Hello,

We make laboratory dispensing equipment and sell it through dealers. They ask for a premium bench pump that doses two liquids at the same moment. Please design a valveless dispensing pump with two pump heads, complete with its stand. We expect to build 300 a year. Accuracy and long life matter more than cost, but it shouldn't need special tooling.

Each head must give 5 to 54 microlitres a stroke, set separately by hand to within 0.25 microlitre while the pump runs. Doses should repeat within 0.5%. It runs at up to 600 strokes a minute against 7 bar. The liquid may touch no metal between inlet and outlet. Air bubbles should find their own way out, and the last drop should leave the tip cleanly. Any leak must stay away from the electrics.

For priming, either head must go to full stroke by thumb, and at least one by compressed air at 5.5 bar through a 4 mm hose. Users push hard: allow 100 N.

On the bench it may take up 260 x 120 mm and stand 170 mm high at any setting, without cable and hose. It may weigh 3.5 kg. It is bolted down with #10 screws. Some customers will take it off its stand and fit it flat in a machine, on two #8-32 threads 62.71 mm apart, with the screws driven from above.

It must work with our controller. That drives size 23 steppers with four phases, 1.8 degrees, 3.4 V and 1.55 A a phase. It needs one pulse a turn to notice a stall, supplies the sensor with 4.5 to 24 V, and takes our 14-pin round plug. Liquid fittings are 1/4-28 with flat bottoms.

Dealers do the servicing, so a pump head must come off with ordinary hex keys.

Our own shop mills, turns and does assembly. Our regular suppliers do castings, mouldings, extrusions, sheet metal, springs, gears, printed parts, plating and anodising, and we buy freely from catalogues.

Regards,
Product manager

The designer's answer:

**One motor between two heads**

Two doses at the same moment suggest either two synchronised motors or one shaft with a pump at each end. With one motor, the unit measures about 230 mm over the adjuster knobs when both plates are fully tilted. A second 50.8 mm motor in line makes that 281 mm, against 260 allowed. Side by side, each head is 70 mm over its stop screws, so two need 140 mm against 120. I take one size 23 stepper with a shaft and a flange at each end.

For a valveless pump I use a ceramic piston that turns and strokes at once. A flat at its tip faces the inlet on the way back and the outlet on the way forward. A radial pin on its tail sits in a spherical bearing in the wall of a cup-shaped hub, 9.8 mm off the axis. In line with the shaft the piston only spins. When the cylinder is tilted it also strokes, by 2 x 9.8 x sin(tilt). At 10 degrees that is 3.4 mm, and a 4.5 mm piston displaces 15.9 mm² x 3.4 mm = 54 µl. Five microlitres need 0.9 degrees.

Liquid at 7 bar pushes with 0.7 N/mm² x 15.9 mm² = 11 N. The peak torque is 11 N x 1.7 mm = 19 mN m a head, or 38 mN m together, because both heads discharge at once. I expect about 0.35 N m from the motor at speed, so friction has ample room. The supplier's curve at 600 rpm must confirm it.

**Setting the stroke**

An adjustable crank radius would also change the dose, but the user would have to stop the pump and open the head. A tilting plate is set from outside while the pump runs. Where it pivots matters. On the shaft's axis, full tilt would shift the piston's forward end by 9.8 x sin 10° = 1.7 mm, leaving up to 27 µl more dead space for bubbles. I put the pivot 9.8 mm below the shaft, through the bearing at the bottom of its orbit. The piston then stops 1 mm short of the window at every tilt, as long as the module sits square on the plate.

The adjuster is 40.1 mm above the pivot. With 100 threads an inch, one turn moves it 0.254 mm and changes the dose by about 2 µl; ten ticks on the dial make 0.2 µl each. A thumb nut locks it. Its hardened tip rests on an air piston of 12.7 mm, which at rest is the fixed datum. Air at 5.5 bar pushes with 70 N, and 7.1 mm of travel tips the plate to 10.6 degrees. Two springs return it, with 12 N each at no tilt and 20 N at the stop. At the stop their lever is 36.9 mm and the tip's is 36.5 mm, so they ask 40 x 36.9 / 36.5 = 40 N of the air, leaving 30 N for friction. The far head has the same air piston, but its port is plugged and it is primed by thumb.

The plate hangs between two stainless side plates on slit bronze bushes. Play here would go straight into the dose, so a countersunk screw spreads each bush until the play is gone, and a set screw locks it. Shoulder screws in slots end the travel 0.6 degrees beyond each end of the scale, which leaves room to set zero and full stroke.

To throw the last drop, the discharge should end at speed. The module sits on a ring that two screws can lift by 1 mm at one edge. The heads turn opposite ways in their own frames, so the far ring is fitted half a turn round.

**Bubbles, weeping and the liquid's path**

The ports lie left and right. Rolling the whole unit by 30 degrees lifts the outlets above the inlets. I could build the slope into the base, but the pump must also fit flat in machines, so the base is flat and a separate wedge makes the slope. The wedge is a solid 407 cm³: 1.1 kg in aluminium, against 3.2 kg in steel, which would break the mass limit. Its mass is useful, because the pump overhangs the low side. The pump's 1.8 kg lies about 30 mm to that side of the wedge's middle and the wedge's own centre 4 mm to the other, so the whole balances 17 mm out, 18 mm inside the edge. A thumb push would still tip it lengthwise, hence the bench screws.

Piston and cylinder run with 2.3 to 5.3 microns of play, which is both seal and bearing. Nobody on the supplier list grinds ceramics, so I buy matched zirconia sets. Liquid fittings seal directly on the cylinder, and a sapphire window with a fluoroelastomer ring closes its end. The acetal case only holds them.

There is no rear seal, so some liquid will weep into the hub's room. A slot in the block's underside drains it, and a lip 4 mm high keeps it from the motor and sensor. The hubs are anodised.

Mounted flat, the far head hangs right above the cable gland, and its drain would drip on it. So a bent aluminium roof reaches 76 mm out from the base, 2 mm past the pump module at no tilt. The gland's corners lie up to 8.7 mm from its axis; the roof covers 10 mm on its high side and 29 mm on the low one. It slopes 8 degrees across, so that drips run off beside the gland, and it stays 1.5 mm clear of the plate at its stop.

**One foot, and what a thumb does to it**

Feet under both ends would have to agree with both motor flanges, or strain the motor. Only the near upright stands on the base; the far head hangs from the motor. The price is the load on that foot. A 100 N push on the far tab, with its plate at the stop and the unit's weight added, makes about 13 N m about the foot's edge. The two #8 screws lie 7.6 mm from that edge, so each sees about 860 N. Tightened to 1.5 N m they hold about 1,400 N, so the joint stays closed at the screws. Bending in the upright's two legs, beside the motor's screw holes, is at most 13,700 N mm / 880 mm³ = 16 MPa, against about 275 MPa at yield. The tab itself, 19 x 0.91 mm in spring steel, sees 955 N mm / 2.63 mm³ = 363 MPa; even quarter-hard 301 yields at about 515 MPa. The stop takes 4.6 N m / 17.9 mm = 260 N. In each of its two screws that makes 130 N x 1.3 mm / 1.6 mm³ = 106 MPa, where 304 stands 205 MPa.

**Making and assembling 300 a year**

At this volume a casting tool would not pay, and most faces need machining anyway. Base, wedge, uprights, blocks and plates are milled from 6061 and anodised. Hubs, rings, bushes and adjusters are turned, as are the acetal cases and retainers. Side plates, tabs, covers and the roof are laser-cut. Motor, ceramics, spherical bearings, sensor, fittings and seals are bought. The motor is a special order, because its shaft ends must be 20.6 ±0.1 mm long: each hub is pushed home on the shaft's end, and that places the bearing on the pivot line.

At each end of the motor the upright goes on first, with its screws between the flanges, then the hub; the near end also takes the sensor. A slotted steel vane on the near hub gives the pulse. Each head is built up on its block beforehand, and is then screwed on through key holes in the plate. The unit then goes on the base. Motor and sensor leads end in latching plugs in a bay underneath, and the pigtail leaves through a gland at the back. Once the gland is tight, the roof is screwed to the base above it. Pump modules follow once the unit stands on its wedge, with two socket screws each, so a dealer can change one without touching the rest.

**Against the brief**

- Dose of 5 to 54 µl: met by calculation with the ring flat. Slip past the piston has still to be worked out; the stop, at 57 µl, leaves 3 µl for it. The ring's lift adds stroke of its own, but a quarter turn out of step with the ports, so on paper it hardly changes the dose; small doses with the ring lifted are to be tested. Setting to 0.25 µl: met, at 0.2 µl a tick.
- Repeating within 0.5%, a clean last drop, and bubbles clearing on the wedge: to be tested. On a level face bubbles don't rise to the outlets: missed. Whether priming clears them there is to be tested too.
- 600 strokes a minute at 7 bar: torque is ample on paper; to be tested.
- No metal in the liquid's path: met between the ports. What weeps past the piston does touch metal, outside that path.
- Leaks kept from the electrics: to be tested. Mounted flat, the far head drips on the roof and not on the cable gland.
- Priming: by thumb on both heads and by air on the near one; to be tested. Of the 30 N that the air has to spare at the stop, I estimate that seal and pivots take 20 N, so the margin is thin; at no tilt the springs push the air piston home with only 23 N, so their margin over a sticky seal is thinner still. If it sticks, the O-ring's 13% squeeze must come down.
- 100 N on a tab: tab, stop, foot and upright hold by the figures above. The bought motor's housing, which carries the far head, is to be tested.
- Size: met, at about 230 x 108 x 149 mm of the 260 x 120 x 170 allowed.
- Mass: met, at an estimated 2.7 to 2.96 kg of 3.5.
- Mounting: met, by two #10 holes in the wedge and two #8 screws 62.71 mm apart, with room for a key beside the motor. Controller: met for the motor's ratings, the sensor's 4.5 to 24 V and one pulse a turn. The plug has 14 pins, but I need the make and pin order of yours to show that it mates. Liquid fittings: the thread is met, but the seat lies 9.4 mm deep, so the customer's fittings must be tested for reach.
- Servicing with hex keys: met for the pump head.
- Long life: not shown. I need the number of strokes you expect, to work out the wear of the drive pin's bearing.
- Special tooling: none, as no piece we make needs a mould or die.
- Cost: not costed.

Two compromises remain. Mounted flat, the ports are level and bubbles get no help. Before pumps are sold for flat mounting, I need to know: can those customers give the pump a face that slopes 30 degrees, outlets up, or will they accept clearing bubbles by priming? The window's clamping depends on acetal, which creeps, so its screws need checking in the life test. Together they start at 450 N, and 7 bar and the seal lift with 60 N. What creep leaves must be worked out before release; if it is too little, they need spring washers.

design.py (build123d, millimetres) builds the pieces and their assembly, and ends with product, the parts list, where each made piece names the folder of its shop programs. Its other words: bodies: what moves as one, the first standing still; joins: how the copies of a body hold; joints: a tree, each at 0 in the pose drawn; stops: copies that meet at the end of a range; loops: pins that close a linkage; followers: pushed along until they touch; springs: their two ends; cables: drawn only; order: each copy with the way it comes from, and how far; show: about six seconds of the product at work; yearly: how many are made in a year; spec: the ratings, loads, sizes and flows of such a product; drives: what moves each axis. Part 1 of 2:

FILE: design.py
"""Double-ended valveless dispensing pump on a wedge stand.

One stepper turns two hubs. Each hub drives a piston by a radial pin in a spherical bearing;
tilting the plate that carries the cylinder adds one stroke a turn of 2 x CRANK x sin(tilt):
3.4 mm at 10 degrees, which gives 54 microlitres.
Head pieces are built with X across the frame, Y toward the thumb tab and Z outward along the shaft.
"""
from collections import namedtuple
from math import asin, cos, degrees, pi, radians, sin, tan

from build123d import *


INCH = 25.4
LEAD = 0.3  # lead-in chamfer of seats, spigots and shaft ends
POINT = 118  # drill point
REAM_STOCK, REAM_SHORT = 0.15, 0.6  # on the diameter, and under a reamer
RUN_OUT = 2  # pitches of drilled hole under a blind thread

# Threads: major diameter, pitch, tap drill, clearance drill
Thread = namedtuple("Thread", "name d pitch drill clear")
NO0 = Thread("#0-80", 1.52, 0.318, 1.25, 1.8)
NO2 = Thread("#2-56", 2.18, 0.454, 1.75, 2.5)
NO4 = Thread("#4-40", 2.84, 0.635, 2.25, 3.2)
NO6 = Thread("#6-32", 3.5, 0.794, 2.7, 3.8)
NO8 = Thread("#8-32", 4.17, 0.794, 3.4, 4.5)
NO10 = Thread("#10-32", 4.83, 0.794, 4.1, 5.1)
PORT = Thread("1/4-28", 6.35, 0.907, 5.5, 6.7)
FINE = Thread("3/16-100", 4.76, 0.254, 4.5, 5)
NUT_BUSH = Thread("5/16-32", 7.94, 0.794, 7.1, 8.3)
M2_5 = Thread("M2.5", 2.5, 0.45, 2.05, 2.9)
M12 = Thread("M12x1.5", 12, 1.5, 10.5, 12.2)

# Screws: head style, thread, length, head diameter and height (of its rim, if countersunk), key (0: cross recess), cone
Screw = namedtuple("Screw", "style thread length head high key cone", defaults=[0])
BLOCK_SCREW = Screw("socket head", NO8, 5 / 8 * INCH, 6.86, 4.17, 3.57)
BASE_SCREW = Screw("socket head", NO8, 9 / 16 * INCH, 6.86, 4.17, 3.57)
MOTOR_SCREW = Screw("socket head", NO8, 7 / 16 * INCH, 6.86, 4.17, 3.57)
MODULE_SCREW = Screw("socket head", NO6, 3 / 4 * INCH, 5.74, 3.5, 2.78)
CAP_SCREW = Screw("socket head", NO4, 5 / 16 * INCH, 4.65, 2.84, 2.38)
VANE_SCREW = Screw("socket head", NO2, 3 / 16 * INCH, 3.56, 2.18, 1.98)
AIR_PLUG = Screw("socket head", NO10, 3 / 16 * INCH, 7.92, 4.83, 3.97)
RING_SCREW = Screw("button head", NO6, 5 / 16 * INCH, 6.65, 1.85, 1.98)
COVER_SCREW = Screw("button head", NO0, 3 / 16 * INCH, 2.9, 0.85, 0.89)
TAB_SCREW = Screw("pan head", NO4, 1 / 4 * INCH, 5.56, 2, 0)
SIDE_SCREW = Screw("countersunk", M2_5, 5, 4.7, 0.4, 0, 90)
FLOOR_SCREW = Screw("countersunk", M2_5, 8, 4.7, 0.4, 0, 90)  # ISO 7046
PIVOT_SCREW = Screw("countersunk", NO10, 5 / 8 * INCH, 9.8, 0.35, 3.18, 82)
SKEW_SCREW = Screw("set", NO4, 3 / 8 * INCH, 0, 0, 1.27)
HUB_SCREW = Screw("set", NO8, 1 / 4 * INCH, 0, 0, 1.98)
STOP_SCREW = Screw("shoulder", NO6, 1 / 4 * INCH, 7.94, 3.2, 2.38)
STOP_D, STOP_L, STOP_CHAMFER = 4.76, INCH / 8, 0.5  # its shoulder keeps the head 0.8 clear of the side plate
SINK_D = 5.5  # countersink of the M2.5 heads
NO8_BORE = 7.5  # counterbore of the #8 heads
DOWEL_D, DOWEL_L, DOWEL_IN, DOWEL_OUT = INCH / 8, 3 / 8 * INCH, 5.5, 4.6
DOWEL_PRESS, DOWEL_SLIP = DOWEL_D - 0.02, DOWEL_D + 0.03  # reamed

# Motor: NEMA 23 flange at both ends
FRAME_W, BOLT_SQUARE, PILOT_D, PILOT_H, SHAFT_D = 57.15, 47.14, 38.1, 1.6, 6.35
MOTOR_L, STATOR_D, STATOR_L = 50.8, 56.4, 35
FLANGE_T, FLANGE_R, BELL_D = 4, 3.5, 55.6
SHAFT_L, SHAFT_PLAY = 20.6, 0.02  # each hub is pushed home on the shaft's end
SHAFT_FLAT, SHAFT_FLAT_L = 0.5, 4.6  # a short flat between two shoulders, which trap the set screw's point
ROTOR_D, ROTOR_L = 30, 32
MOTOR_BEARING_D, MOTOR_BEARING_W = 15.875, 5  # R4
MOTOR_LEAD_Y = -15

# Head: stations along Z from the motor's flange
UPRIGHT_T, BLOCK_T, PLATE_GAP, PLATE_T = 15.2, 20.6, 2.5, 6.35
BLOCK_END = UPRIGHT_T + BLOCK_T
PLATE_Z = BLOCK_END + PLATE_GAP
FACE_Z = PLATE_Z + PLATE_T
TOP, CREST = 39.5, 20  # height and width of the flat top
PIVOT_Z, CRANK, TILT = 29.2, 9.8, 10  # the pivot line meets the bearing at the bottom of its orbit
OVERTRAVEL = 0.6  # degrees past each end of the scale, so that zero and full stroke can be set
ADJUST_Y = 30.3  # axis of adjuster and air piston
SPRING_X, SPRING_Y = 15, 28.5
STOP_Y = 8.1

# Uprights
FOOT = 33.4  # shaft over the base
PILOT_BORE = PILOT_D + 0.05
CHAMBER_D, CHAMBER_L, AIR_PORT_Y, AIR_PORT_L = 11.1, 8, 34.3, 6.2
BLOCK_DOWEL_X = 24
FOOT_SCREW_X, FOOT_DOWEL_X, FOOT_THREAD_L = 17.5, 24.5, 7.7
SENSOR_Y, SENSOR_SCREW_X = -22, 9.525
SENSOR_POCKET, SENSOR_WINDOW, POCKET_R = (26, 11.4), (12, 11.4), 2.5

# Block
HUB_ROOM_D, BLOCK_CHAMFER = 35, 5.5
LIP_D, LIP_T = 27, 3  # a dam 4 high, between the piston's weep and the sensor and motor; it passes over the hub
DRAIN_L, DRAIN_W, DRAIN_Y = 24, 5.2, -12  # at the lip's foot; spans the room's low point, level or rolled either way on the wedge
BLOCK_SCREW_SEAT = 9
AIR_D, ROD_D, AIR_HEAD_L, AIR_SETBACK = 12.7, 9.525, 6, 0.5
AIR_STROKE = 7.1  # from no stroke to the plate's stop
AIR_PLAY, AIR_GROOVE_D, AIR_GROOVE_W = 0.06, 10.1, 2  # 13% squeeze, greased
AIR_RING, FACE_RING = (10, 1.5), (14, 1)  # O-rings, bore and cord
FACE_SEAT_D, FACE_SEAT_H = 16.1, 0.78
VENT_D, VENT_Z = 1.5, 12.3
SPRING_WAY_D, SPRING_WAY_Y = 8.8, 27.6
SEAT_D, SEAT_H = 9.525, 2.3  # of the pivot bush
RECESS_W, RECESS_H = 15, 1  # the liners' inner flanges slide into these from the front
STOP_THREAD_L, LOCK_X = 8, 22
TRACK_W, TRACK_H, TRACK_L, TRACK_R = 10.2, 1.5, 12, 2.5  # for the scale
COVER_T, COVER_SCREWS, COVER_THREAD_L = 0.76, (15, 14), 4.7

# Pump plate and side plates
PLATE_W, PLATE_H, PLATE_TOP = 57.4, 56.4, 38.7
PLATE_BORE, ACCESS_D = 31.75, 4.8
SPRING_HOLE_D, SPRING_SWING = 7.1, 1.2  # oblong, for the spring's lean at full tilt
RING_SQUARE, RING_PIN_X = 37.2, -20.8
TAB_SCREW_X, TAB_THREAD_L = 6.6, 6.1
SIDE_T, SIDE_BACK, SIDE_KNEE, SIDE_R = 2.28, 9.9, 16, 8
SLOT_W, SLOT_CORNER_R = STOP_D + 0.3, 0.8

# Pivot: a slit bronze bush on the block, in a slit plastic liner that is clipped into the side plate.
# Its screw centres the bush, clamps it on its shoulder and spreads it until the play is gone; a set screw then locks the screw.
JOURNAL_D, JOURNAL_L, PIVOT_PLAY = 12, 3.4 + RECESS_H, 0.06  # the play is that before the bush is spread
BUSH_SPIGOT_L, BUSH_CONE_D, BUSH_SLIT = 2, 11.2, 1.2
BUSH_BORE, BUSH_SPIGOT_PLAY = 7.5, 0.2  # a wall thin enough to spring open, and room for the spigot to open with it
LINER_D, LINER_L, LINER_FLANGE_D, LINER_FLANGE_T = 13.5, 2.4, 15.3, 1
LINER_BARB_D, LINER_BARB_T, LINER_BARB_LAND = 14.2, 0.7, 0.2  # the inner flange; with the journal in, it cannot close to come out
LINER_SLIT, LINER_SLIT_ANGLE = 1.9, 35  # closes far enough for the inner flange to pass the hole
SLITS_AT = 40  # degrees off the line of the pivot's load

# Springs and anchors
# Each pulls with 12 N at no tilt and 20 N at the stop: the pair pushes the air piston home against its seal, and gives way to the air.
SPRING_D, SPRING_WIRE, SPRING_COILS, SPRING_LOOP, SPRING_TENSION = INCH / 4, 0.8, 19, 2.75, 4.5  # the reduced loops' inside diameter; initial tension in N
SPRING_FREE = (SPRING_COILS + 2) * SPRING_WIRE + 2 * SPRING_LOOP
ANCHOR_D, ANCHOR_L, REAR_ANCHOR_L = INCH / 16, 3 / 8 * INCH, 7 / 16 * INCH
ANCHOR_SLOT_W, ANCHOR_SLOT_L, ANCHOR_SLOT_H, REAR_SLOT_L, REAR_SLOT_H = 1.7, 9, 1.6, 10.6, 2.6
SLEEVE_D, SLEEVE_L, SLEEVE_BORE, SLEEVE_GAP = 3.2, 2.4, 1.65, 1
ANCHOR_Z = FACE_Z - ANCHOR_SLOT_H + ANCHOR_D / 2
REAR_ANCHOR_Z = UPRIGHT_T + REAR_SLOT_H - ANCHOR_D / 2
SPRING_L = ANCHOR_Z - REAR_ANCHOR_Z + ANCHOR_D + SPRING_WIRE

# Stabilising ring
RING_D, RING_T, RING_PLAY, RING_BORE = 46.8, 4, 0.2, 19.05
RING_SEAT = 3.9  # the ring stands proud, so that the spacers bear on it first
RING_Z = FACE_Z - RING_SEAT
MODULE_Z = RING_Z + RING_T
RING_SLOT_W, RING_PIN_L, RING_PIN_NOSE = 3.3, INCH / 4, 1
SKEW_X, SKEW_Y, SKEW_LIFT = 17, 11.6, 1  # lift of the ring's edge
SKEW_NUT_AF, SKEW_NUT_H, SKEW_NUT_HEX_H = 4.76, 5.5, 2.6
SPACER_D, SPACER_T = 7.94, 1.59

# Adjuster
# The adjuster's load pushes its bush away from the flange's seat, so the bush is screwed into the plate, at 1 N m with thread lock
NUT_BUSH_FLANGE_D, NUT_BUSH_FLANGE_T = 11, 0.8
NUT_BUSH_RELIEF_D, NUT_BUSH_RELIEF_W, NUT_BUSH_LEAD = 6.9, 1.6, 0.5
KNURL_MODULE, KNURL_FLANK, KNURL_END = 0.3, 25, 0.6
THUMB_D, THUMB_W, THUMB_HUB_D, THUMB_L = 15.9, 5, 12.7, 13.5
KNOB_D, KNOB_L, ADJUSTER_L = 9.6, 11, 47
RELIEF_D, RELIEF_W = 4.4, 1.1  # lets the thumb nut run up to the knob
CROWN_R, NOSE_D, NOSE_L = 10, 4.3, 2.5  # the hardened tip: 1.2 GPa under the air piston's full force
TIP_Z = BLOCK_END - AIR_SETBACK
DIAL_D, DIAL_L, DIAL_SETBACK, DIAL_BORE = 15.8, 9.5, 1.5, 3 / 8 * INCH
DIAL_TICKS, DIAL_TICK_L, DIAL_TICK_R, DIAL_LINE_Z, DIAL_LINE_W, DIAL_MARK_H = 10, 3, 0.6, 1.5, 0.5, 0.15  # a thousandth of an inch a tick
DIAL_TICK_AT = DIAL_D / 2 + DIAL_TICK_R - 0.2

# Thumb tab and scale
TAB_W, TAB_T, TAB_FLAT, TAB_BEND_R, TAB_ANGLE, TAB_LEG, TAB_R = 19.05, 0.91, 3.5, 3.7, 63, 11.7, 6
SCALE_T, SCALE_W, SCALE_TAIL = 0.61, 9.5, 3  # the tail runs on behind the pivot
SCALE_SHIFT = 1  # slots, to zero the scale
TICK_W, TICK_H, TICK_SHORT, TICK_LONG = 0.15, 0.3, 3, 6

# Hub, vane and sensor
HUB_Z, HUB_L, HUB_D, HUB_BORE, HUB_FLOOR = 8, 27.5, 25.4, 15.1, 14.7
HUB_BOSS_D, HUB_BOSS_L, HUB_VENT_D = 19, 13, 3
HUB_SEAT = SHAFT_L - HUB_Z  # the floor of the shaft's bore puts the bearing on the pivot line
HUB_SCREW_Z = 9.4  # ahead of the upright, so that a straight key reaches it while the head is off
RACE_D, RACE_W, RACE_PRESS, RACE_LIP_D, BALL_D, BALL_W = 9.525, 3, 0.03, 7.9, 6.6, 4
VANE_D, VANE_T, VANE_HOLE_D, VANE_SCREW_R, VANE_THREAD_L = 36.6, 0.91, 6.5, 6.35, 4.8
VANE_SLOT_W, VANE_SLOT_R = 11.5, 11.5  # the slot passes the sensor's towers when the hub is drawn off
SENSOR_L, SENSOR_W, SENSOR_EAR_T, TOWER_W, TOWER_H, SENSOR_GAP, SENSOR_GAP_H = 24.8, 10.4, 3.2, 10, 9.5, 2.6, 7

# Pump module
CASE_D, CASE_L, COLLAR_L, CASE_AF, FACET, FACET_ANGLE = 34.9, 27.5, 6.6, 31.8, 14.5, 50
FACET_BLEND = 0.762  # where the flats run out into the collar
BOSS_D, BOSS_HOLE_D, SHOULDER_T = RING_BORE - 0.1, 7, 2
PORT_Z = 14
MODULE_SCREW_Y, MODULE_BORE_D, MODULE_SEAT = 12.7, 6.35, 15.1
RETAINER_D, RETAINER_T, RETAINER_PLAY, EYE_D = 25.4, 4.5, 0.1, 7
# The retainer bears on the window's rim and clamps it on the cylinder's lapped end: four screws at 0.08 N m give 450 N; 7 bar and the seal lift with 60 N.
CLAMP_GAP = 0.25  # under the retainer, so that it meets the window and not the case
RETAINER_SEAT = RETAINER_T + CLAMP_GAP
CAP_SQUARE, CAP_BORE_D, CAP_BORE_H, CAP_THREAD_L = 13.5, 5, 2.9, 7.2
WINDOW_D, WINDOW_T, WINDOW_BEVEL = INCH / 2, 1, 0.15
WINDOW_SEAT_H = WINDOW_T - CLAMP_GAP
WINDOW_RING, WINDOW_GROOVE_D, WINDOW_GROOVE_H = (7, 1.5), 10.4, 1.25  # inside the clamping land, round the eye; 17% squeeze
SEAL_RING, SEAL_GROOVE, SEAL_GROOVE_H = (7, 1), (6.4, 9), 0.8  # in the cylinder's lapped end, on the window's wet side; 20% squeeze
CYLINDER_D, CYLINDER_PRESS = 14.3, 0.05
CYLINDER_KEY, CYLINDER_BLEND = 6.35, 3.3  # two flats from end to end clock it in the case
CYLINDER_FLAT, CYLINDER_FLAT_L, CYLINDER_PORT_D = 6.5, 7, 1.3  # the ports' floors, 9.4 deep; a 1/16 inch tube stops on them
CYLINDER_Z = SHOULDER_T - RING_T
CYLINDER_L = CASE_L - RETAINER_SEAT - CYLINDER_Z
PISTON_D, PISTON_PLAY, HEADROOM = 4.5, 0.004, 1
PISTON_FLAT, PISTON_FLAT_L = 0.9, 9  # from the axis; both ports are shut for 7 degrees each side of dead centre
TAIL_D, TAIL_L, TAIL_PIN_Z, TAIL_SOCKET_L, GLUE_GAP = 6.3, 12.7, 3.5, 6, 0.04
TAIL_KEY_D, TAIL_KEY_L, TAIL_BLEND = 4.2, 2, 0.85  # a flat on the tail, in the plane of the valve's, clocks the piston to the drive pin
PIN_D, PIN_L, PIN_REACH = INCH / 8, 9 / 16 * INCH, 11.4
PISTON_Z = PIVOT_Z - TAIL_PIN_Z + TAIL_L - TAIL_SOCKET_L
PISTON_L = MODULE_Z + CASE_L - RETAINER_SEAT - HEADROOM - PISTON_Z

# Air elbow, #10-32 port
ELBOW_D, ELBOW_HEX, ELBOW_HEX_H, ELBOW_STUD_L, ELBOW_AXIS, ELBOW_REACH, ELBOW_SWING = 9, 7, 3, 4, 9, 15.5, 21
COLLET_D, COLLET_H, TUBE_D, ORIFICE_D = 8.6, 1.7, 4, 2.5

# Base: z from its underside, y from the middle of the motor
BASE_W, BASE_T, BASE_FRONT, BASE_BACK, BASE_NOSE_H, BASE_SLOPE = 69.85, 22.2, -63.5, 24, 5, 40
MOUNT_SPAN, MOUNT_Y, MOUNT_SEAT, NOTCH_W = 62.71, -20.7, 7.5, 8
UPRIGHT_Y = -(MOTOR_L + UPRIGHT_T) / 2
FOOT_SEAT = 14.3
CHANNEL_W, CHANNEL_H, CHANNEL_FRONT, CHANNEL_BACK, CHANNEL_R = 22, 17.5, -39, 14, 6
BAY_W, BAY_L, BAY_Y = 40, 35, -8.5  # for the leads' plugs
GUTTER_X, GUTTER_W, GUTTER_H = 21.5, 4, 5  # drains the bay's low corner through the back of the base
LEAD_WAY_W, MOTOR_WAY_L, SENSOR_WAY_L = 9, 17, 11  # the leads' plugs pass through
FLOOR_W, FLOOR_L, FLOOR_T, FLOOR_R, FLOOR_PLAY = 46, 66, 2.28, 6, 0.25
FLOOR_Y = (CHANNEL_FRONT + CHANNEL_BACK) / 2
FLOOR_SCREWS, FLOOR_SEAT_H, FLOOR_THREAD_L = (34, 56), 2.5, 7
GLAND_AF, GLAND_HEX_H, GLAND_NUT_H, GLAND_STUD_L, GLAND_L, GLAND_RIBS = 15, 4, 8, 8, 44, 8
PIGTAIL_D = 6.5
PLUG_D, PLUG_L, PLUG_AT = 27, 55, (22, 175)

# Roof over the gland: from the gland's axis, at the back of the base. It slopes across, so that drips run off beside the cable
ROOF_T, ROOF_BEND_R, ROOF_L, ROOF_H, ROOF_SLOPE = 1.5, 1.5, 76, 9.2, 8  # clears the gland's corners, and the far plate at its stop
ROOF_HIGH, ROOF_LOW, ROOF_GAP = -12, 28, 0.5
ROOF_EAR_X, ROOF_EAR_L, ROOF_RELIEF = 10.5, 6.9, 1.5  # the ear is bent down beside the gland
ROOF_SCREWS, ROOF_SCREW_Z, ROOF_THREAD_L = (14.5, 24), 4.5, 5.5
ROOF_AT = Pos(0, BASE_BACK, BASE_T / 2) * Rot(0, ROOF_SLOPE, 0)

# Plugs of the motor's and the sensor's leads, and the pigtail's sockets in the bay
MOTOR_WAYS, SENSOR_WAYS, WAY_PITCH = 6, 3, 2
LEAD_PLUG_T, LEAD_PLUG_IN, LEAD_PLUG_OUT, LEAD_PLUG_KEY, LEAD_PLUG_PLAY = 4.5, 5, 2, 0.8, 0.1
SOCKET_T, SOCKET_L, SOCKET_WALL = 8, 11, 1
MOTOR_SOCKET_AT, SENSOR_SOCKET_AT = (0, -1), (13, -14.5)

# Wedge
ROLL, WEDGE_W, WEDGE_H, WEDGE_BACK = 30, 69.85, 69.85, 31.75
LEDGE_L, LEDGE_H, WEDGE_CORNER_R, WEDGE_EDGE_R, LEDGE_EDGE_R, RUN_OUT_R = 12.7, 25.4, 3, 1.5, 1, 4
BENCH_X, BENCH_EDGE, BENCH_BORE_D, BENCH_BORE_H = 23, 5.9, 9, 6  # for #10 socket screws
WEDGE_THREAD_L = 9
WEDGE_L, WEDGE_Y = WEDGE_BACK - BASE_FRONT, (WEDGE_BACK + BASE_FRONT) / 2
SLOPE_MID = (WEDGE_W / 2 - BASE_W / 2 * cos(radians(ROLL)), 0, WEDGE_H - BASE_W / 2 * sin(radians(ROLL)))
BENCH_HOLES = [(s * BENCH_X, WEDGE_Y - s * (WEDGE_L / 2 + LEDGE_L - BENCH_EDGE)) for s in (1, -1)]

UP = (Align.CENTER, Align.CENTER, Align.MIN)
DOWN = (Align.CENTER, Align.CENTER, Align.MAX)
SIDES = (-1, 1)


def square(a, b=None):
    """The corners of a centred hole pattern."""
    return [(sx * a / 2, sy * (b or a) / 2) for sx, sy in ((-1, -1), (1, -1), (1, 1), (-1, 1))]


def gable(width, bottom, shoulder, top):
    """The outline that uprights, blocks and plates share."""
    return [(-width / 2, bottom), (width / 2, bottom), (width / 2, shoulder), (CREST / 2, top), (-CREST / 2, top), (-width / 2, shoulder)]


def cone_height(d0, d1, angle):
    return (d1 - d0) / 2 / tan(radians(angle / 2))


def on_back(x, y, z=0):
    return Pos(x, y, z) * Rot(180, 0, 0)


def on_top(x, y, z):
    return Pos(x, y, z) * Rot(90, 0, 0) * Rot(0, 180, 0)


def on_bottom(x, y, z):
    return Pos(x, y, z) * Rot(90, 0, 0)


def on_side(side, x, y, z):
    return Pos(side * x, y, z) * Rot(0, 90 * side, 0)


def bore(d, depth, lead=0):
    """A flat-bottomed hole at the current locations, with a lead-in."""
    Cylinder(d / 2, depth, align=DOWN, mode=Mode.SUBTRACT)
    if lead:
        Cone(d / 2, d / 2 + lead, lead, align=DOWN, mode=Mode.SUBTRACT)


def drilled(d, depth):
    """A blind hole that ends in the drill's point."""
    bore(d, depth)
    with Locations((0, 0, -depth)):
        Cone(0, d / 2, d / 2 / tan(radians(POINT / 2)), align=DOWN, mode=Mode.SUBTRACT)


def tapped(thread, depth):
    """A blind thread over its tap drill."""
    drilled(thread.drill, depth + RUN_OUT * thread.pitch)
    bore(thread.d, depth)


def reamed(d, depth):
    """A blind dowel hole: the reamer stops short of the drill's point."""
    drilled(round(d - REAM_STOCK, 1), depth + REAM_SHORT)
    bore(d, depth, LEAD)


def turned(*points):
    """Revolves an outline of (diameter, z) points about Z."""
    with BuildSketch(Plane.XZ) as outline:
        Polygon(*[(d / 2, z) for d, z in points], align=None)
    revolve(outline.sketch, Axis.Z)


def flatted(d, flat, blend, sides=(-1,), z=0):
    """A round section with a flat, this far from its axis, on these sides of Y."""
    with BuildSketch(Plane.XY.offset(z)) as section:
        with Locations(Rot(0, 0, -90)):
            Circle(d / 2)
        with Locations([(0, s * (flat + d / 2)) for s in sides]):
            Rectangle(d, d, mode=Mode.SUBTRACT)
        fillet(section.vertices(), blend)
    return section.sketch


def knurl_teeth(d):
    return round(d / KNURL_MODULE) - 2


def knurled(d, z0, z1):
    """Cuts a straight knurl into the round of diameter d."""
    deep, floor = 2.25 * KNURL_MODULE, 0.25 * KNURL_MODULE
    mouth = floor + deep * tan(radians(KNURL_FLANK))
    with BuildSketch(Plane.XY.offset(z0)) as grooves:
        with PolarLocations(d / 2, knurl_teeth(d), start_angle=180 / knurl_teeth(d)):
            Polygon((-deep, -floor), (0, -mouth), (0, mouth), (-deep, floor), align=None)
    extrude(grooves.sketch, amount=z1 - z0, mode=Mode.SUBTRACT)


# ---------------------------------------------------------------- stand and frame


def make_wedge():
    slope = Plane(Pos(SLOPE_MID) * Rot(0, ROLL, 0))
    with BuildPart() as wedge:
        with BuildSketch() as plan:
            with Locations((0, WEDGE_Y)):
                Rectangle(WEDGE_W, WEDGE_L)
            fillet(plan.vertices().group_by(Axis.X)[0], WEDGE_CORNER_R)
        extrude(amount=WEDGE_H)
        split(bisect_by=slope, keep=Keep.BOTTOM)
        flat, seat = wedge.faces().filter_by(lambda face: face.normal_at().Z > 0.5).sort_by(Axis.X)
        fillet(flat.edges().sort_by(Axis.X)[:-1] + seat.edges().sort_by(Axis.X)[1:-1], WEDGE_EDGE_R)
        with BuildSketch():  # corners of the low side
            with Locations((WEDGE_W / 2, WEDGE_Y)):
                Rectangle(2 * WEDGE_CORNER_R, 2 * WEDGE_L)
            with Locations((0, WEDGE_Y)):
                RectangleRounded(WEDGE_W, WEDGE_L, WEDGE_CORNER_R, mode=Mode.SUBTRACT)
        extrude(amount=WEDGE_H, mode=Mode.SUBTRACT)
        with BuildSketch():
            with Locations((0, WEDGE_Y)):
                RectangleRounded(WEDGE_W, WEDGE_L + 2 * LEDGE_L, WEDGE_CORNER_R)
        foot = extrude(amount=LEDGE_H, mode=Mode.PRIVATE)
        add(foot.fillet(LEDGE_EDGE_R, foot.edges().group_by(Axis.Z)[-1]))
        with Locations((0, WEDGE_Y)):
            Box(WEDGE_W, WEDGE_L + 2 * LEDGE_EDGE_R, LEDGE_H, align=UP)
        with BuildSketch(Plane.XZ, mode=Mode.PRIVATE) as cove:  # the ledges' rounding runs out at the wall
            Rectangle(RUN_OUT_R + LEDGE_EDGE_R, LEDGE_EDGE_R, align=(Align.MIN, Align.MAX))
            with Locations((RUN_OUT_R + LEDGE_EDGE_R, -LEDGE_EDGE_R)):
                Circle(LEDGE_EDGE_R, mode=Mode.SUBTRACT)
        run_out = revolve(cove.sketch, Axis.Z, mode=Mode.PRIVATE)
        with Locations([(x, WEDGE_Y + y, LEDGE_H) for x, y in square(WEDGE_W + 2 * RUN_OUT_R, WEDGE_L + 2 * LEDGE_EDGE_R)]):
            add(run_out, mode=Mode.SUBTRACT)
        with Locations([(x, y, LEDGE_H) for x, y in BENCH_HOLES]):
            bore(NO10.clear, LEDGE_H)
            bore(BENCH_BORE_D, BENCH_BORE_H, LEAD)
        with Locations([slope.location * Pos(s * MOUNT_SPAN / 2, MOUNT_Y) for s in SIDES]):
            tapped(NO8, WEDGE_THREAD_L)
    return wedge.part


def make_base():
    knee = BASE_FRONT + (BASE_T - BASE_NOSE_H) / tan(radians(BASE_SLOPE))
    with BuildPart() as base:
        with BuildSketch(Plane.YZ):
            Polygon((BASE_FRONT, 0), (BASE_BACK, 0), (BASE_BACK, BASE_T), (knee, BASE_T), (BASE_FRONT, BASE_NOSE_H), align=None)
        extrude(amount=BASE_W / 2, both=True)
        with BuildSketch(Plane.XY.offset(MOUNT_SEAT)):  # notches for two #8-32 mounting screws
            with Locations([(s * (MOUNT_SPAN + NOTCH_W) / 2, MOUNT_Y) for s in SIDES]):
                SlotCenterToCenter(NOTCH_W, NOTCH_W)
        extrude(amount=BASE_T, mode=Mode.SUBTRACT)
        with Locations([(s * MOUNT_SPAN / 2, MOUNT_Y, MOUNT_SEAT) for s in SIDES]):
            bore(NO8.clear, MOUNT_SEAT)
        with BuildSketch():  # seat of the bottom cover
            with Locations((0, FLOOR_Y)):
                RectangleRounded(FLOOR_W + 2 * FLOOR_PLAY, FLOOR_L + 2 * FLOOR_PLAY, FLOOR_R)
        extrude(amount=FLOOR_SEAT_H, mode=Mode.SUBTRACT)
        with BuildSketch():  # wiring channel
            with Locations((0, FLOOR_Y)):
                RectangleRounded(CHANNEL_W, CHANNEL_BACK - CHANNEL_FRONT, CHANNEL_R)
            with Locations((0, BAY_Y)):
                RectangleRounded(BAY_W, BAY_L, CHANNEL_R)
        extrude(amount=CHANNEL_H, mode=Mode.SUBTRACT)
        with BuildSketch():
            with Locations((GUTTER_X, (BAY_Y + BASE_BACK) / 2)):
                SlotCenterToCenter(BASE_BACK - BAY_Y, GUTTER_W, rotation=90)
        extrude(amount=GUTTER_H, mode=Mode.SUBTRACT)
        with BuildSketch(Plane.XY.offset(BASE_T)):  # ways for the leads of sensor and motor
            with Locations((0, UPRIGHT_Y + (SENSOR_WAY_L - LEAD_WAY_W) / 2)):
                SlotOverall(SENSOR_WAY_L, LEAD_WAY_W, rotation=90)
            with Locations((0, MOTOR_LEAD_Y + (MOTOR_WAY_L - LEAD_WAY_W) / 2)):
                SlotOverall(MOTOR_WAY_L, LEAD_WAY_W, rotation=90)
        extrude(amount=CHANNEL_H - BASE_T, mode=Mode.SUBTRACT)
        with Locations([on_back(x, FLOOR_Y + y, FLOOR_SEAT_H) for x, y in square(*FLOOR_SCREWS)]):
            tapped(M2_5, FLOOR_THREAD_L)
        with Locations([on_back(s * FOOT_SCREW_X, UPRIGHT_Y) for s in SIDES]):
            bore(NO8.clear, BASE_T)
            bore(NO8_BORE, FOOT_SEAT)
        with Locations([(s * FOOT_DOWEL_X, UPRIGHT_Y, BASE_T) for s in SIDES]):
            reamed(DOWEL_PRESS, DOWEL_IN)
        with Locations(on_top(0, BASE_BACK, BASE_T / 2)):
            bore(M12.d, BASE_BACK - CHANNEL_BACK + CHANNEL_R)
        with Locations([ROOF_AT * on_top(x, 0, ROOF_SCREW_Z) for x in ROOF_SCREWS]):
            tapped(NO4, ROOF_THREAD_L)
    return base.part


def make_bottom_cover():
    with BuildPart() as cover:
        with BuildSketch():
            RectangleRounded(FLOOR_W, FLOOR_L, FLOOR_R)
        extrude(amount=FLOOR_T)
        with Locations([(x, y, FLOOR_T) for x, y in square(*FLOOR_SCREWS)]):
            bore(M2_5.clear, FLOOR_T, (SINK_D - M2_5.clear) / 2)
    return cover.part


def make_gland_roof():
    fold, mid = ROOF_T + ROOF_BEND_R, ROOF_H + ROOF_T / 2
    with BuildPart() as roof:
        with BuildSketch(Plane.YZ.offset(ROOF_EAR_X)):
            with BuildLine():
                flat = Line((ROOF_L, mid), (fold, mid))
                bend = JernArc(flat @ 1, flat % 1, ROOF_BEND_R + ROOF_T / 2, 90)
                PolarLine(bend @ 1, ROOF_EAR_L, -90)
            trace(line_width=ROOF_T)
        extrude(amount=ROOF_LOW - ROOF_EAR_X)
        with BuildSketch(Plane.XY.offset(ROOF_H)):
            Polygon((ROOF_HIGH, ROOF_GAP), (ROOF_EAR_X - ROOF_RELIEF, ROOF_GAP), (ROOF_EAR_X - ROOF_RELIEF, fold),
                    (ROOF_LOW, fold), (ROOF_LOW, ROOF_L), (ROOF_HIGH, ROOF_L), align=None)
        extrude(amount=ROOF_T)
        with Locations([on_top(x, ROOF_T, ROOF_SCREW_Z) for x in ROOF_SCREWS]):
            bore(NO4.clear, ROOF_T)
    return roof.part


def upright_body(foot):
    with BuildPart() as upright:
        with BuildSketch():
            Polygon(*gable(FRAME_W, -foot, FRAME_W / 2, TOP), align=None)
        extrude(amount=UPRIGHT_T)
        with Locations(on_back(0, 0)):  # NEMA 23 pilot
            bore(PILOT_BORE, UPRIGHT_T, LEAD)
        with Locations([on_back(x, y) for x, y in square(BOLT_SQUARE)]):  # NEMA 23 holes, for motor and block
            bore(NO8.d, UPRIGHT_T)
        with Locations((0, ADJUST_Y, UPRIGHT_T)):
            bore(CHAMBER_D, CHAMBER_L)
        with Locations(on_back(0, AIR_PORT_Y)):  # #10-32 air port
            tapped(NO10, AIR_PORT_L)
        with Locations([(s * BLOCK_DOWEL_X, 0, UPRIGHT_T) for s in SIDES]):
            reamed(DOWEL_PRESS, DOWEL_IN)
    return upright.part


def make_far_upright():
    with BuildPart() as upright:
        add(upright_body(FRAME_W / 2))
    return upright.part


def make_near_upright():
    underside = Plane(on_bottom(0, -FOOT, UPRIGHT_T / 2))
    with BuildPart() as upright:
        add(upright_body(FOOT))
        with BuildSketch(underside):
            RectangleRounded(*SENSOR_POCKET, POCKET_R)
        extrude(amount=-FOOT - SENSOR_Y, mode=Mode.SUBTRACT)
        with BuildSketch(underside):
            RectangleRounded(*SENSOR_WINDOW, POCKET_R)
        extrude(amount=-FOOT / 2, mode=Mode.SUBTRACT)
        with Locations([on_bottom(s * SENSOR_SCREW_X, SENSOR_Y, UPRIGHT_T / 2) for s in SIDES]):
            bore(NO4.d, -SENSOR_Y / 2)
        with Locations([on_bottom(s * FOOT_SCREW_X, -FOOT, UPRIGHT_T / 2) for s in SIDES]):
            tapped(NO8, FOOT_THREAD_L)
        with Locations([on_bottom(s * FOOT_DOWEL_X, -FOOT, UPRIGHT_T / 2) for s in SIDES]):
            reamed(DOWEL_SLIP, DOWEL_OUT)
    return upright.part


def make_block():
    pivot = PIVOT_Z - UPRIGHT_T
    with BuildPart() as block:
        with BuildSketch():
            Polygon(*gable(FRAME_W, -FRAME_W / 2, FRAME_W / 2, TOP), align=None)
        extrude(amount=BLOCK_T)
        chamfer(block.faces().sort_by(Axis.Z)[-1].edges().sort_by(Axis.Y)[0], BLOCK_CHAMFER)  # room for the tilted plate
        with Locations(on_back(0, 0)):
            bore(LIP_D, LIP_T, LEAD)
        with Locations((0, 0, BLOCK_T)):
            bore(HUB_ROOM_D, BLOCK_T - LIP_T)
        with BuildSketch(Plane(on_bottom(0, DRAIN_Y, LIP_T + DRAIN_W / 2))):
            SlotOverall(DRAIN_L, DRAIN_W)
        extrude(amount=FRAME_W / 2 + DRAIN_Y, mode=Mode.SUBTRACT)
        with Locations([(x, y, BLOCK_T) for x, y in square(BOLT_SQUARE)]):
            bore(NO8.clear, BLOCK_T)
            bore(NO8_BORE, BLOCK_T - BLOCK_SCREW_SEAT)
        with Locations(on_back(0, ADJUST_Y)):  # air cylinder
            bore(ROD_D, BLOCK_T)
            bore(AIR_D, AIR_HEAD_L + AIR_STROKE)
            bore(FACE_SEAT_D, FACE_SEAT_H)
        with Locations(on_back(0, ADJUST_Y, FACE_SEAT_H)):
            bore(AIR_D, 1, LEAD)
        with Locations([on_back(s * SPRING_X, SPRING_WAY_Y) for s in SIDES]):
            bore(SPRING_WAY_D, BLOCK_T)
        with BuildSketch():
            with Locations([(s * SPRING_X, SPRING_Y) for s in SIDES]):
                SlotCenterToCenter(REAR_SLOT_L, ANCHOR_SLOT_W)
        extrude(amount=REAR_SLOT_H, mode=Mode.SUBTRACT)
        with Locations([on_back(s * BLOCK_DOWEL_X, 0) for s in SIDES]):
            reamed(DOWEL_SLIP, DOWEL_OUT)
        with BuildSketch(*[Plane(on_side(s, FRAME_W / 2, -CRANK, pivot + RECESS_W / 2)) for s in SIDES]):
            SlotCenterToCenter(RECESS_W, RECESS_W)
        extrude(amount=-RECESS_H, mode=Mode.SUBTRACT)
        with Locations([on_side(s, FRAME_W / 2 - RECESS_H, -CRANK, pivot) for s in SIDES]):
            bore(NO10.d, FRAME_W / 2 - RECESS_H - HUB_ROOM_D / 4)
            bore(SEAT_D, SEAT_H, LEAD)
        with Locations([on_back(s * LOCK_X, -CRANK) for s in SIDES]):  # set screws lock the pivot screws
            bore(NO4.d, pivot)
        with Locations([on_side(s, FRAME_W / 2, STOP_Y, pivot) for s in SIDES]):
            tapped(STOP_SCREW.thread, STOP_THREAD_L)
        with BuildSketch(Plane(on_top(0, TOP, BLOCK_T))):
            RectangleRounded(TRACK_W, 2 * TRACK_L, TRACK_R)
        extrude(amount=-TRACK_H, mode=Mode.SUBTRACT)
        with Locations(on_top(0, TOP, VENT_Z)):
            bore(VENT_D, TOP - ADJUST_Y - ROD_D / 2)
        with Locations([on_top(x, TOP, BLOCK_T / 2 + z) for x, z in square(*COVER_SCREWS)]):
            tapped(NO0, COVER_THREAD_L)
    return block.part


def make_top_cover():
    with BuildPart() as cover:
        with BuildSketch():
            Rectangle(CREST, BLOCK_T)
            with Locations(square(*COVER_SCREWS)):
                Circle(NO0.clear / 2, mode=Mode.SUBTRACT)
        extrude(amount=COVER_T)
    return cover.part


def make_air_piston():
    head, rod, end = AIR_D - AIR_PLAY, ROD_D - AIR_PLAY, BLOCK_T - AIR_SETBACK
    groove = (AIR_HEAD_L - AIR_GROOVE_W) / 2
    with BuildPart() as piston:
        turned((0, 0), (head - 2 * LEAD, 0), (head, LEAD), (head, groove), (AIR_GROOVE_D, groove), (AIR_GROOVE_D, groove + AIR_GROOVE_W),
               (head, groove + AIR_GROOVE_W), (head, AIR_HEAD_L - LEAD), (head - 2 * LEAD, AIR_HEAD_L), (rod, AIR_HEAD_L),
               (rod, end - LEAD), (rod - 2 * LEAD, end), (0, end))
    return piston.part


# ---------------------------------------------------------------- tilting plate


def make_pump_plate():
    with BuildPart() as plate:
        with BuildSketch():
            Polygon(*gable(PLATE_W, -PLATE_H / 2, PLATE_H / 2, PLATE_TOP), align=None)
        extrude(amount=PLATE_T)
        with Locations((0, 0, PLATE_T)):
            bore(PLATE_BORE, PLATE_T)
            bore(RING_D + RING_PLAY, RING_SEAT)
        with Locations([(x, y, PLATE_T) for x, y in square(RING_SQUARE)]):
            bore(NO6.d, PLATE_T)
        with Locations([(x, y, PLATE_T) for x, y in square(BOLT_SQUARE)]):  # a key reaches the block's screws
            bore(ACCESS_D, PLATE_T)
        with Locations((0, ADJUST_Y, PLATE_T)):
            bore(NUT_BUSH.d, PLATE_T)
        with Locations(on_back(RING_PIN_X, 0)):
            bore(DOWEL_PRESS, PLATE_T - RING_SEAT, LEAD)
        with BuildSketch():
            with Locations([(s * SPRING_X, SPRING_Y - SPRING_SWING / 2) for s in SIDES]):
                SlotCenterToCenter(SPRING_SWING, SPRING_HOLE_D, rotation=90)
        extrude(amount=PLATE_T, mode=Mode.SUBTRACT)
        with BuildSketch(Plane.XY.offset(PLATE_T)):
            with Locations([(s * SPRING_X, SPRING_Y) for s in SIDES]):
                SlotCenterToCenter(ANCHOR_SLOT_L, ANCHOR_SLOT_W)
        extrude(amount=-ANCHOR_SLOT_H, mode=Mode.SUBTRACT)
        with Locations([on_side(s, PLATE_W / 2, k * BOLT_SQUARE / 2, PLATE_T / 2) for s in SIDES for k in SIDES]):  # these end in the key holes
            bore(M2_5.d, (PLATE_W - BOLT_SQUARE) / 2)
        with Locations([on_top(s * TAB_SCREW_X, PLATE_TOP, PLATE_T / 2) for s in SIDES]):
            tapped(NO4, TAB_THREAD_L)
    return plate.part


def side_outline():
    """Corners (x, y, radius) of the left side plate, from its pivot."""
    front, edge = FACE_Z - PIVOT_Z, PLATE_Z - PIVOT_Z
    return [(front, CRANK - PLATE_H / 2, 0), (front, CRANK + PLATE_H / 2, 0), (edge, CRANK + PLATE_H / 2, 0),
            (-SIDE_BACK, CRANK + SIDE_KNEE, SIDE_R), (-SIDE_BACK, CRANK - SIDE_KNEE, SIDE_R), (edge, CRANK - PLATE_H / 2, 0)]


SIDE_HOLES = [(PLATE_Z + PLATE_T / 2 - PIVOT_Z, CRANK + k * BOLT_SQUARE / 2) for k in SIDES]
SLOT_R = STOP_Y + CRANK
SLOT_PAST = OVERTRAVEL + degrees(asin(STOP_D / 2 / SLOT_R))  # the slot's square ends are the plate's stops


def make_left_side_plate():
    with BuildPart() as plate:
        with BuildSketch() as outline:
            Polygon(*[(x, y) for x, y, _ in side_outline()], align=None)
            fillet(outline.vertices().group_by(Axis.X)[0], SIDE_R)
        extrude(amount=SIDE_T)
        with BuildSketch() as slot:
            with BuildLine():
                CenterArc((0, 0), SLOT_R, 90 - SLOT_PAST, TILT + 2 * SLOT_PAST)
            trace(line_width=SLOT_W)
            fillet(slot.vertices(), SLOT_CORNER_R)
        extrude(amount=SIDE_T, mode=Mode.SUBTRACT)
        with Locations((0, 0, SIDE_T)):
            bore(LINER_D, SIDE_T, LEAD)
        with Locations([(x, y, SIDE_T) for x, y in SIDE_HOLES]):
            bore(M2_5.clear, SIDE_T, (SINK_D - M2_5.clear) / 2)
    return plate.part


def make_right_side_plate():
    left = make_left_side_plate()
    with BuildPart() as plate:
        mirror(left, about=Plane.YZ)
    return plate.part


def make_pivot_bush():
    spigot, journal = SEAT_D - BUSH_SPIGOT_PLAY, JOURNAL_D - PIVOT_PLAY
    with BuildPart() as bush:
        turned((BUSH_BORE, -BUSH_SPIGOT_L), (spigot - 2 * LEAD, -BUSH_SPIGOT_L), (spigot, LEAD - BUSH_SPIGOT_L), (spigot, 0),
               (journal - 2 * LEAD, 0), (journal, LEAD), (journal, JOURNAL_L),
               (BUSH_CONE_D, JOURNAL_L), (BUSH_BORE, JOURNAL_L - cone_height(BUSH_BORE, BUSH_CONE_D, PIVOT_SCREW.cone)))
        with Locations((0, 0, JOURNAL_L)):
            Box(JOURNAL_D, BUSH_SLIT, JOURNAL_L + BUSH_SPIGOT_L, align=(Align.MIN, Align.CENTER, Align.MAX), mode=Mode.SUBTRACT)
    return bush.part


def make_spring():
    with BuildPart() as spring:
        Cylinder(SPRING_D / 2, SPRING_L, align=UP)
        Cylinder(SPRING_D / 2 - SPRING_WIRE, SPRING_L, align=UP, mode=Mode.SUBTRACT)
    return spring.part


def make_anchor_sleeve():
    with BuildPart() as sleeve:
        Cylinder(SLEEVE_D / 2, SLEEVE_L, align=UP)
        Cylinder(SLEEVE_BORE / 2, SLEEVE_L, align=UP, mode=Mode.SUBTRACT)
    return sleeve.part


def make_stabilising_ring():
    with BuildPart() as ring:
        turned((RING_BORE, 0), (RING_D - 2 * LEAD, 0), (RING_D, LEAD), (RING_D, RING_T), (RING_BORE + 2 * LEAD, RING_T), (RING_BORE, RING_T - LEAD))
        with BuildSketch():  # either slot takes the plate's pin
            with PolarLocations(-RING_PIN_X + RING_SLOT_W, 2):
                SlotCenterToCenter(2 * RING_SLOT_W, RING_SLOT_W)
        extrude(amount=RING_T, mode=Mode.SUBTRACT)
        with Locations([(0, s * MODULE_SCREW_Y, RING_T) for s in SIDES]):
            bore(NO6.d, RING_T)
        with Locations([(SKEW_X, s * SKEW_Y, RING_T) for s in SIDES]):
            bore(NO4.d, RING_T)
    return ring.part


def make_thumb_tab():
    mid = TAB_BEND_R + TAB_T / 2
    with BuildPart() as tab:
        with BuildSketch(Plane.YZ):
            with BuildLine():
                flat = Line((-PLATE_T / 2, TAB_T / 2), (TAB_FLAT, TAB_T / 2))
                bend = JernArc(flat @ 1, flat % 1, mid, TAB_ANGLE)
                PolarLine(bend @ 1, TAB_LEG, TAB_ANGLE)
            trace(line_width=TAB_T)
        extrude(amount=TAB_W / 2, both=True)
        leg = Axis((0, 0, 0), (0, cos(radians(TAB_ANGLE)), sin(radians(TAB_ANGLE))))
        fillet(tab.faces().sort_by(leg)[-1].edges().sort_by(SortBy.LENGTH)[:2], TAB_R)
        with Locations([(s * TAB_SCREW_X, 0, TAB_T) for s in SIDES]):
            bore(NO4.clear, TAB_T)
    return tab.part


SCALE_END = PIVOT_Z - SCALE_TAIL - PLATE_Z - PLATE_T / 2


def scale_ticks():
    """(y, length) of each degree, read at the top cover's front edge."""
    high = PLATE_TOP + SCALE_T + CRANK
    return [((BLOCK_END - PIVOT_Z - high * sin(radians(k))) / cos(radians(k)) + SCALE_END + SCALE_TAIL, TICK_SHORT if k % 5 else TICK_LONG) for k in range(TILT + 1)]


def make_scale_tab():
    with BuildPart() as tab:
        with BuildSketch():
            Rectangle(TAB_W, PLATE_T)
            Rectangle(SCALE_W, -SCALE_END, align=(Align.CENTER, Align.MAX))
            with Locations([(s * TAB_SCREW_X, 0) for s in SIDES]):
                SlotCenterToCenter(SCALE_SHIFT, NO4.clear, rotation=90, mode=Mode.SUBTRACT)
        extrude(amount=SCALE_T)
        with BuildSketch(Plane.XY.offset(SCALE_T)):
            for y, length in scale_ticks():
                with Locations((0, y)):
                    Rectangle(length, TICK_W)
        extrude(amount=-TICK_H, mode=Mode.SUBTRACT)
    return tab.part


# ---------------------------------------------------------------- adjuster


def make_adjuster_bush():
    with BuildPart() as bush:
        turned((FINE.d, -PLATE_T), (NUT_BUSH.d - 2 * NUT_BUSH_LEAD, -PLATE_T), (NUT_BUSH.d, NUT_BUSH_LEAD - PLATE_T), (NUT_BUSH.d, -NUT_BUSH_RELIEF_W),
               (NUT_BUSH_RELIEF_D, -NUT_BUSH_RELIEF_W), (NUT_BUSH_RELIEF_D, 0), (NUT_BUSH_FLANGE_D, 0),
               (NUT_BUSH_FLANGE_D, NUT_BUSH_FLANGE_T), (FINE.d, NUT_BUSH_FLANGE_T))
    return bush.part


def crown_height(d):
    return CROWN_R - (CROWN_R**2 - d**2 / 4) ** 0.5


def make_adjuster_screw():
    neck = ADJUSTER_L - KNOB_L
    with BuildPart() as screw:
        turned((0, NOSE_L), (NOSE_D, NOSE_L), (FINE.d, NOSE_L + LEAD), (FINE.d, neck - RELIEF_W), (RELIEF_D, neck - RELIEF_W), (RELIEF_D, neck),
               (KNOB_D - 2 * LEAD, neck), (KNOB_D, neck + LEAD), (KNOB_D, ADJUSTER_L - KNURL_END), (KNOB_D - 2 * KNURL_END, ADJUSTER_L), (0, ADJUSTER_L))
        with BuildSketch(Plane.XZ):
            with BuildLine():
                nose = Polyline((NOSE_D / 2, crown_height(NOSE_D)), (NOSE_D / 2, NOSE_L), (0, NOSE_L), (0, 0))
                RadiusArc(nose @ 1, nose @ 0, -CROWN_R)
            make_face()
        revolve(axis=Axis.Z)
        knurled(KNOB_D, neck, ADJUSTER_L)
    return screw.part


def make_thumb_nut():
    hub = THUMB_L - THUMB_W
    with BuildPart() as nut:
        turned((FINE.d, 0), (THUMB_HUB_D - 2 * LEAD, 0), (THUMB_HUB_D, LEAD), (THUMB_HUB_D, hub), (THUMB_D - 2 * LEAD, hub), (THUMB_D, hub + LEAD),
               (THUMB_D, THUMB_L - KNURL_END), (THUMB_D - 2 * KNURL_END, THUMB_L), (FINE.d, THUMB_L))
        knurled(THUMB_D, hub, THUMB_L)
    return nut.part


def make_dial():
    hole, line = DIAL_BORE, DIAL_D - 2 * DIAL_MARK_H  # pressed on the knurl
    with BuildPart() as dial:
        turned((hole + 2 * LEAD, 0), (DIAL_D, 0), (DIAL_D, DIAL_LINE_Z), (line, DIAL_LINE_Z), (line, DIAL_LINE_Z + DIAL_LINE_W),
               (DIAL_D, DIAL_LINE_Z + DIAL_LINE_W), (DIAL_D, DIAL_L - LEAD), (DIAL_D - 2 * LEAD, DIAL_L), (hole, DIAL_L), (hole, LEAD))
        with PolarLocations(DIAL_TICK_AT, DIAL_TICKS):
            Cylinder(DIAL_TICK_R, DIAL_TICK_L, align=UP, mode=Mode.SUBTRACT)
    return dial.part

# ---------------------------------------------------------------- drive


def make_hub():
    shaft, ball = SHAFT_D + SHAFT_PLAY, PIVOT_Z - HUB_Z
    with BuildPart() as hub:
        turned((shaft + 2 * LEAD, 0), (HUB_BOSS_D - 2 * LEAD, 0), (HUB_BOSS_D, LEAD), (HUB_BOSS_D, HUB_BOSS_L), (HUB_D - 2 * LEAD, HUB_BOSS_L),
               (HUB_D, HUB_BOSS_L + LEAD), (HUB_D, HUB_L - LEAD), (HUB_D - 2 * LEAD, HUB_L), (HUB_BORE + 2 * LEAD, HUB_L), (HUB_BORE, HUB_L - LEAD),
               (HUB_BORE, HUB_FLOOR), (HUB_VENT_D, HUB_FLOOR), (HUB_VENT_D, HUB_SEAT), (shaft, HUB_SEAT), (shaft, LEAD))
        with Locations(on_bottom(0, -HUB_D / 2, ball)):  # seat of the spherical bearing
            bore(RACE_D - RACE_PRESS, HUB_D / 2 - CRANK + RACE_W / 2)
            bore(RACE_LIP_D, HUB_D / 2)
        with Locations(on_bottom(0, -HUB_BOSS_D / 2, HUB_SCREW_Z)):
            bore(NO8.d, HUB_BOSS_D / 2)
        with Locations([on_back(x, y) for x, y in VANE_HOLES]):
            tapped(NO2, VANE_THREAD_L)
    return hub.part


VANE_HOLES = [(VANE_SCREW_R * sin(radians(a)), VANE_SCREW_R * cos(radians(a))) for a in range(0, 360, 120)]


def make_vane():
    with BuildPart() as vane:
        with BuildSketch():
            Circle(VANE_D / 2)
            Circle(VANE_HOLE_D / 2, mode=Mode.SUBTRACT)
            with Locations(VANE_HOLES):
                Circle(NO2.clear / 2, mode=Mode.SUBTRACT)
            with Locations((-VANE_SLOT_R, 0)):  # passes the sensor a quarter turn on, midway through the intake
                Rectangle(VANE_D, VANE_SLOT_W, align=(Align.MAX, Align.CENTER), mode=Mode.SUBTRACT)
        extrude(amount=VANE_T)
    return vane.part


def make_tail_sleeve():  # keyed and bonded on the piston's tail
    with BuildPart() as sleeve:
        turned((0, 0), (TAIL_D - 2 * LEAD, 0), (TAIL_D, LEAD), (TAIL_D, TAIL_L), (0, TAIL_L))
        with Locations((0, 0, TAIL_L)):
            bore(PISTON_D + GLUE_GAP, TAIL_SOCKET_L - TAIL_KEY_L, LEAD)
        extrude(flatted(TAIL_KEY_D + 2 * GLUE_GAP, PISTON_FLAT + GLUE_GAP / 2, TAIL_BLEND, z=TAIL_L - TAIL_SOCKET_L), amount=TAIL_KEY_L, mode=Mode.SUBTRACT)
        with Locations(on_bottom(0, -TAIL_D / 2, TAIL_PIN_Z)):
            bore(DOWEL_PRESS, TAIL_D)
    return sleeve.part


# ---------------------------------------------------------------- pump module


def make_piston():
    key = TAIL_KEY_L + LEAD
    with BuildPart() as piston:
        extrude(flatted(TAIL_KEY_D, PISTON_FLAT, TAIL_BLEND), amount=key)
        chamfer(piston.edges().group_by(Axis.Z)[0], LEAD)
        with Locations((0, 0, key)):
            Cylinder(PISTON_D / 2, PISTON_L - key, align=UP)
        chamfer(piston.edges().group_by(Axis.Z)[-1], LEAD)
        with Locations((0, -PISTON_FLAT, PISTON_L)):  # the flat is the valve
            Box(PISTON_D, PISTON_D, PISTON_FLAT_L, align=(Align.CENTER, Align.MAX, Align.MAX), mode=Mode.SUBTRACT)
    return piston.part


def make_cylinder():
    with BuildPart() as cylinder:
        extrude(flatted(CYLINDER_D, CYLINDER_KEY, CYLINDER_BLEND, SIDES), amount=CYLINDER_L)
        chamfer(cylinder.edges().group_by(Axis.Z)[0], LEAD)
        with Locations(on_back(0, 0)):
            bore(PISTON_D + PISTON_PLAY, CYLINDER_L, LEAD)
        with BuildSketch(Plane.XY.offset(CYLINDER_L)):
            Circle(SEAL_GROOVE[1] / 2)
            Circle(SEAL_GROOVE[0] / 2, mode=Mode.SUBTRACT)
        extrude(amount=-SEAL_GROOVE_H, mode=Mode.SUBTRACT)
        with Locations([on_side(s, CYLINDER_FLAT, 0, PORT_Z - CYLINDER_Z) for s in SIDES]):  # flanged tube ends seal on these flats
            Box(CYLINDER_FLAT_L, CYLINDER_D, CYLINDER_D, align=UP, mode=Mode.SUBTRACT)
            bore(CYLINDER_PORT_D, CYLINDER_FLAT)
    return cylinder.part


FACETS = [(CASE_AF / 2, 0), (FACET, FACET_ANGLE), (FACET, 180 - FACET_ANGLE), (CASE_AF / 2, 180), (FACET, 180 + FACET_ANGLE), (FACET, -FACET_ANGLE)]
CASE_KEY, CASE_BORE = CYLINDER_KEY - CYLINDER_PRESS / 2, 2 * (CYLINDER_KEY - LEAD)
CASE_LEAD = (CYLINDER_D - CASE_BORE) / 2 + LEAD


def make_case():
    with BuildPart() as case:
        turned((BOSS_HOLE_D, -RING_T), (BOSS_D - 2 * LEAD, -RING_T), (BOSS_D, LEAD - RING_T), (BOSS_D, 0), (CASE_D, 0), (CASE_D, CASE_L), (BOSS_HOLE_D, CASE_L))
        with BuildSketch(*[Plane(Rot(0, 0, angle) * on_bottom(away, 0, COLLAR_L)) for away, angle in FACETS]):
            RectangleRounded(CASE_D, CASE_L, FACET_BLEND, align=(Align.MIN, Align.MIN))
        extrude(amount=CASE_D / 2, both=True, mode=Mode.SUBTRACT)
        with Locations((0, 0, CASE_L)):
            bore(RETAINER_D, RETAINER_SEAT)
        with Locations((0, 0, CASE_L - RETAINER_SEAT)):  # the cylinder's seat; its lead-in runs down to the flats
            bore(CASE_BORE, CYLINDER_L, CASE_LEAD)
        extrude(flatted(CYLINDER_D - CYLINDER_PRESS, CASE_KEY, CYLINDER_BLEND, SIDES, CYLINDER_Z), amount=CYLINDER_L, mode=Mode.SUBTRACT)
        with Locations([(x, y, CASE_L - RETAINER_SEAT) for x, y in square(CAP_SQUARE)]):
            tapped(NO4, CAP_THREAD_L)
        with Locations([(0, s * MODULE_SCREW_Y, CASE_L) for s in SIDES]):
            bore(NO6.clear, CASE_L)
            bore(MODULE_BORE_D, CASE_L - MODULE_SEAT)
        with Locations([on_side(s, CASE_AF / 2, 0, PORT_Z) for s in SIDES]):  # 1/4-28 UNF flat-bottom fluid ports
            bore(PORT.d, CASE_AF / 2)
    return case.part


def make_retainer():
    d = RETAINER_D - RETAINER_PLAY
    with BuildPart() as retainer:
        turned((EYE_D, 0), (d - 2 * LEAD, 0), (d, LEAD), (d, RETAINER_T), (EYE_D, RETAINER_T))
        with Locations(on_back(0, 0)):
            bore(WINDOW_D + RETAINER_PLAY, WINDOW_SEAT_H, LEAD)
            bore(WINDOW_GROOVE_D, WINDOW_SEAT_H + WINDOW_GROOVE_H)
        with Locations([(x, y, RETAINER_T) for x, y in square(CAP_SQUARE)]):
            bore(NO4.clear, RETAINER_T)
            bore(CAP_BORE_D, CAP_BORE_H)
        with Locations([(0, s * MODULE_SCREW_Y, RETAINER_T) for s in SIDES]):
            bore(MODULE_BORE_D, RETAINER_T)
    return retainer.part


# ---------------------------------------------------------------- bought parts


def make_screw(s):
    """Origin under the head; at the top of a countersunk or set screw, and at the end of a shoulder."""
    d, tip = s.thread.d, 0.6 * s.thread.pitch
    shank = [(0, -s.length), (d - 2 * tip, -s.length), (d, tip - s.length)]
    top = {"set": 0, "countersunk": 0, "shoulder": STOP_L + s.high}.get(s.style, s.high)
    with BuildPart() as screw:
        if s.style == "set":
            turned(*shank, (d, 0), (0, 0))
        elif s.style == "countersunk":
            turned(*shank, (d, -s.high - cone_height(d, s.head, s.cone)), (s.head, -s.high), (s.head, 0), (0, 0))
        elif s.style == "shoulder":
            turned(*shank, (d, 0), (STOP_D, 0), (STOP_D, STOP_L), (s.head, STOP_L), (s.head, top - STOP_CHAMFER), (s.head - 2 * STOP_CHAMFER, top), (0, top))
        elif s.style == "button head":
            with BuildSketch(Plane.XZ):
                with BuildLine():
                    rim = Polyline((0.75 * s.key, top), (0, top), *[(a / 2, z) for a, z in shank], (d / 2, 0), (s.head / 2, 0), (s.head / 2, top / 6))
                    RadiusArc(rim @ 1, rim @ 0, -0.6 * s.head)
                make_face()
            revolve(axis=Axis.Z)
        else:
            turned(*shank, (d, 0), (s.head, 0), (s.head, top), (0, top))
            fillet(screw.edges().group_by(Axis.Z)[-1], top / (2 if s.style == "pan head" else 10))
        with BuildSketch(Plane.XY.offset(top)):
            if s.key:
                RegularPolygon(s.key / 2, 6, major_radius=False)
            else:
                Rectangle(d, d / 5)
                Rectangle(d / 5, d)
        extrude(amount=-0.6 * (s.key or d / 1.5), mode=Mode.SUBTRACT)
    return screw.part


def make_dowel(d, length):
    with BuildPart() as dowel:
        Cylinder(d / 2, length, align=UP)
        chamfer(dowel.edges().filter_by(GeomType.CIRCLE), d / 10)
    return dowel.part


def make_ring_pin():
    with BuildPart() as dowel:
        Cylinder(DOWEL_D / 2, RING_PIN_L, align=UP)
        chamfer(dowel.edges().group_by(Axis.Z)[0], LEAD)
        fillet(dowel.edges().group_by(Axis.Z)[-1], RING_PIN_NOSE)
    return dowel.part
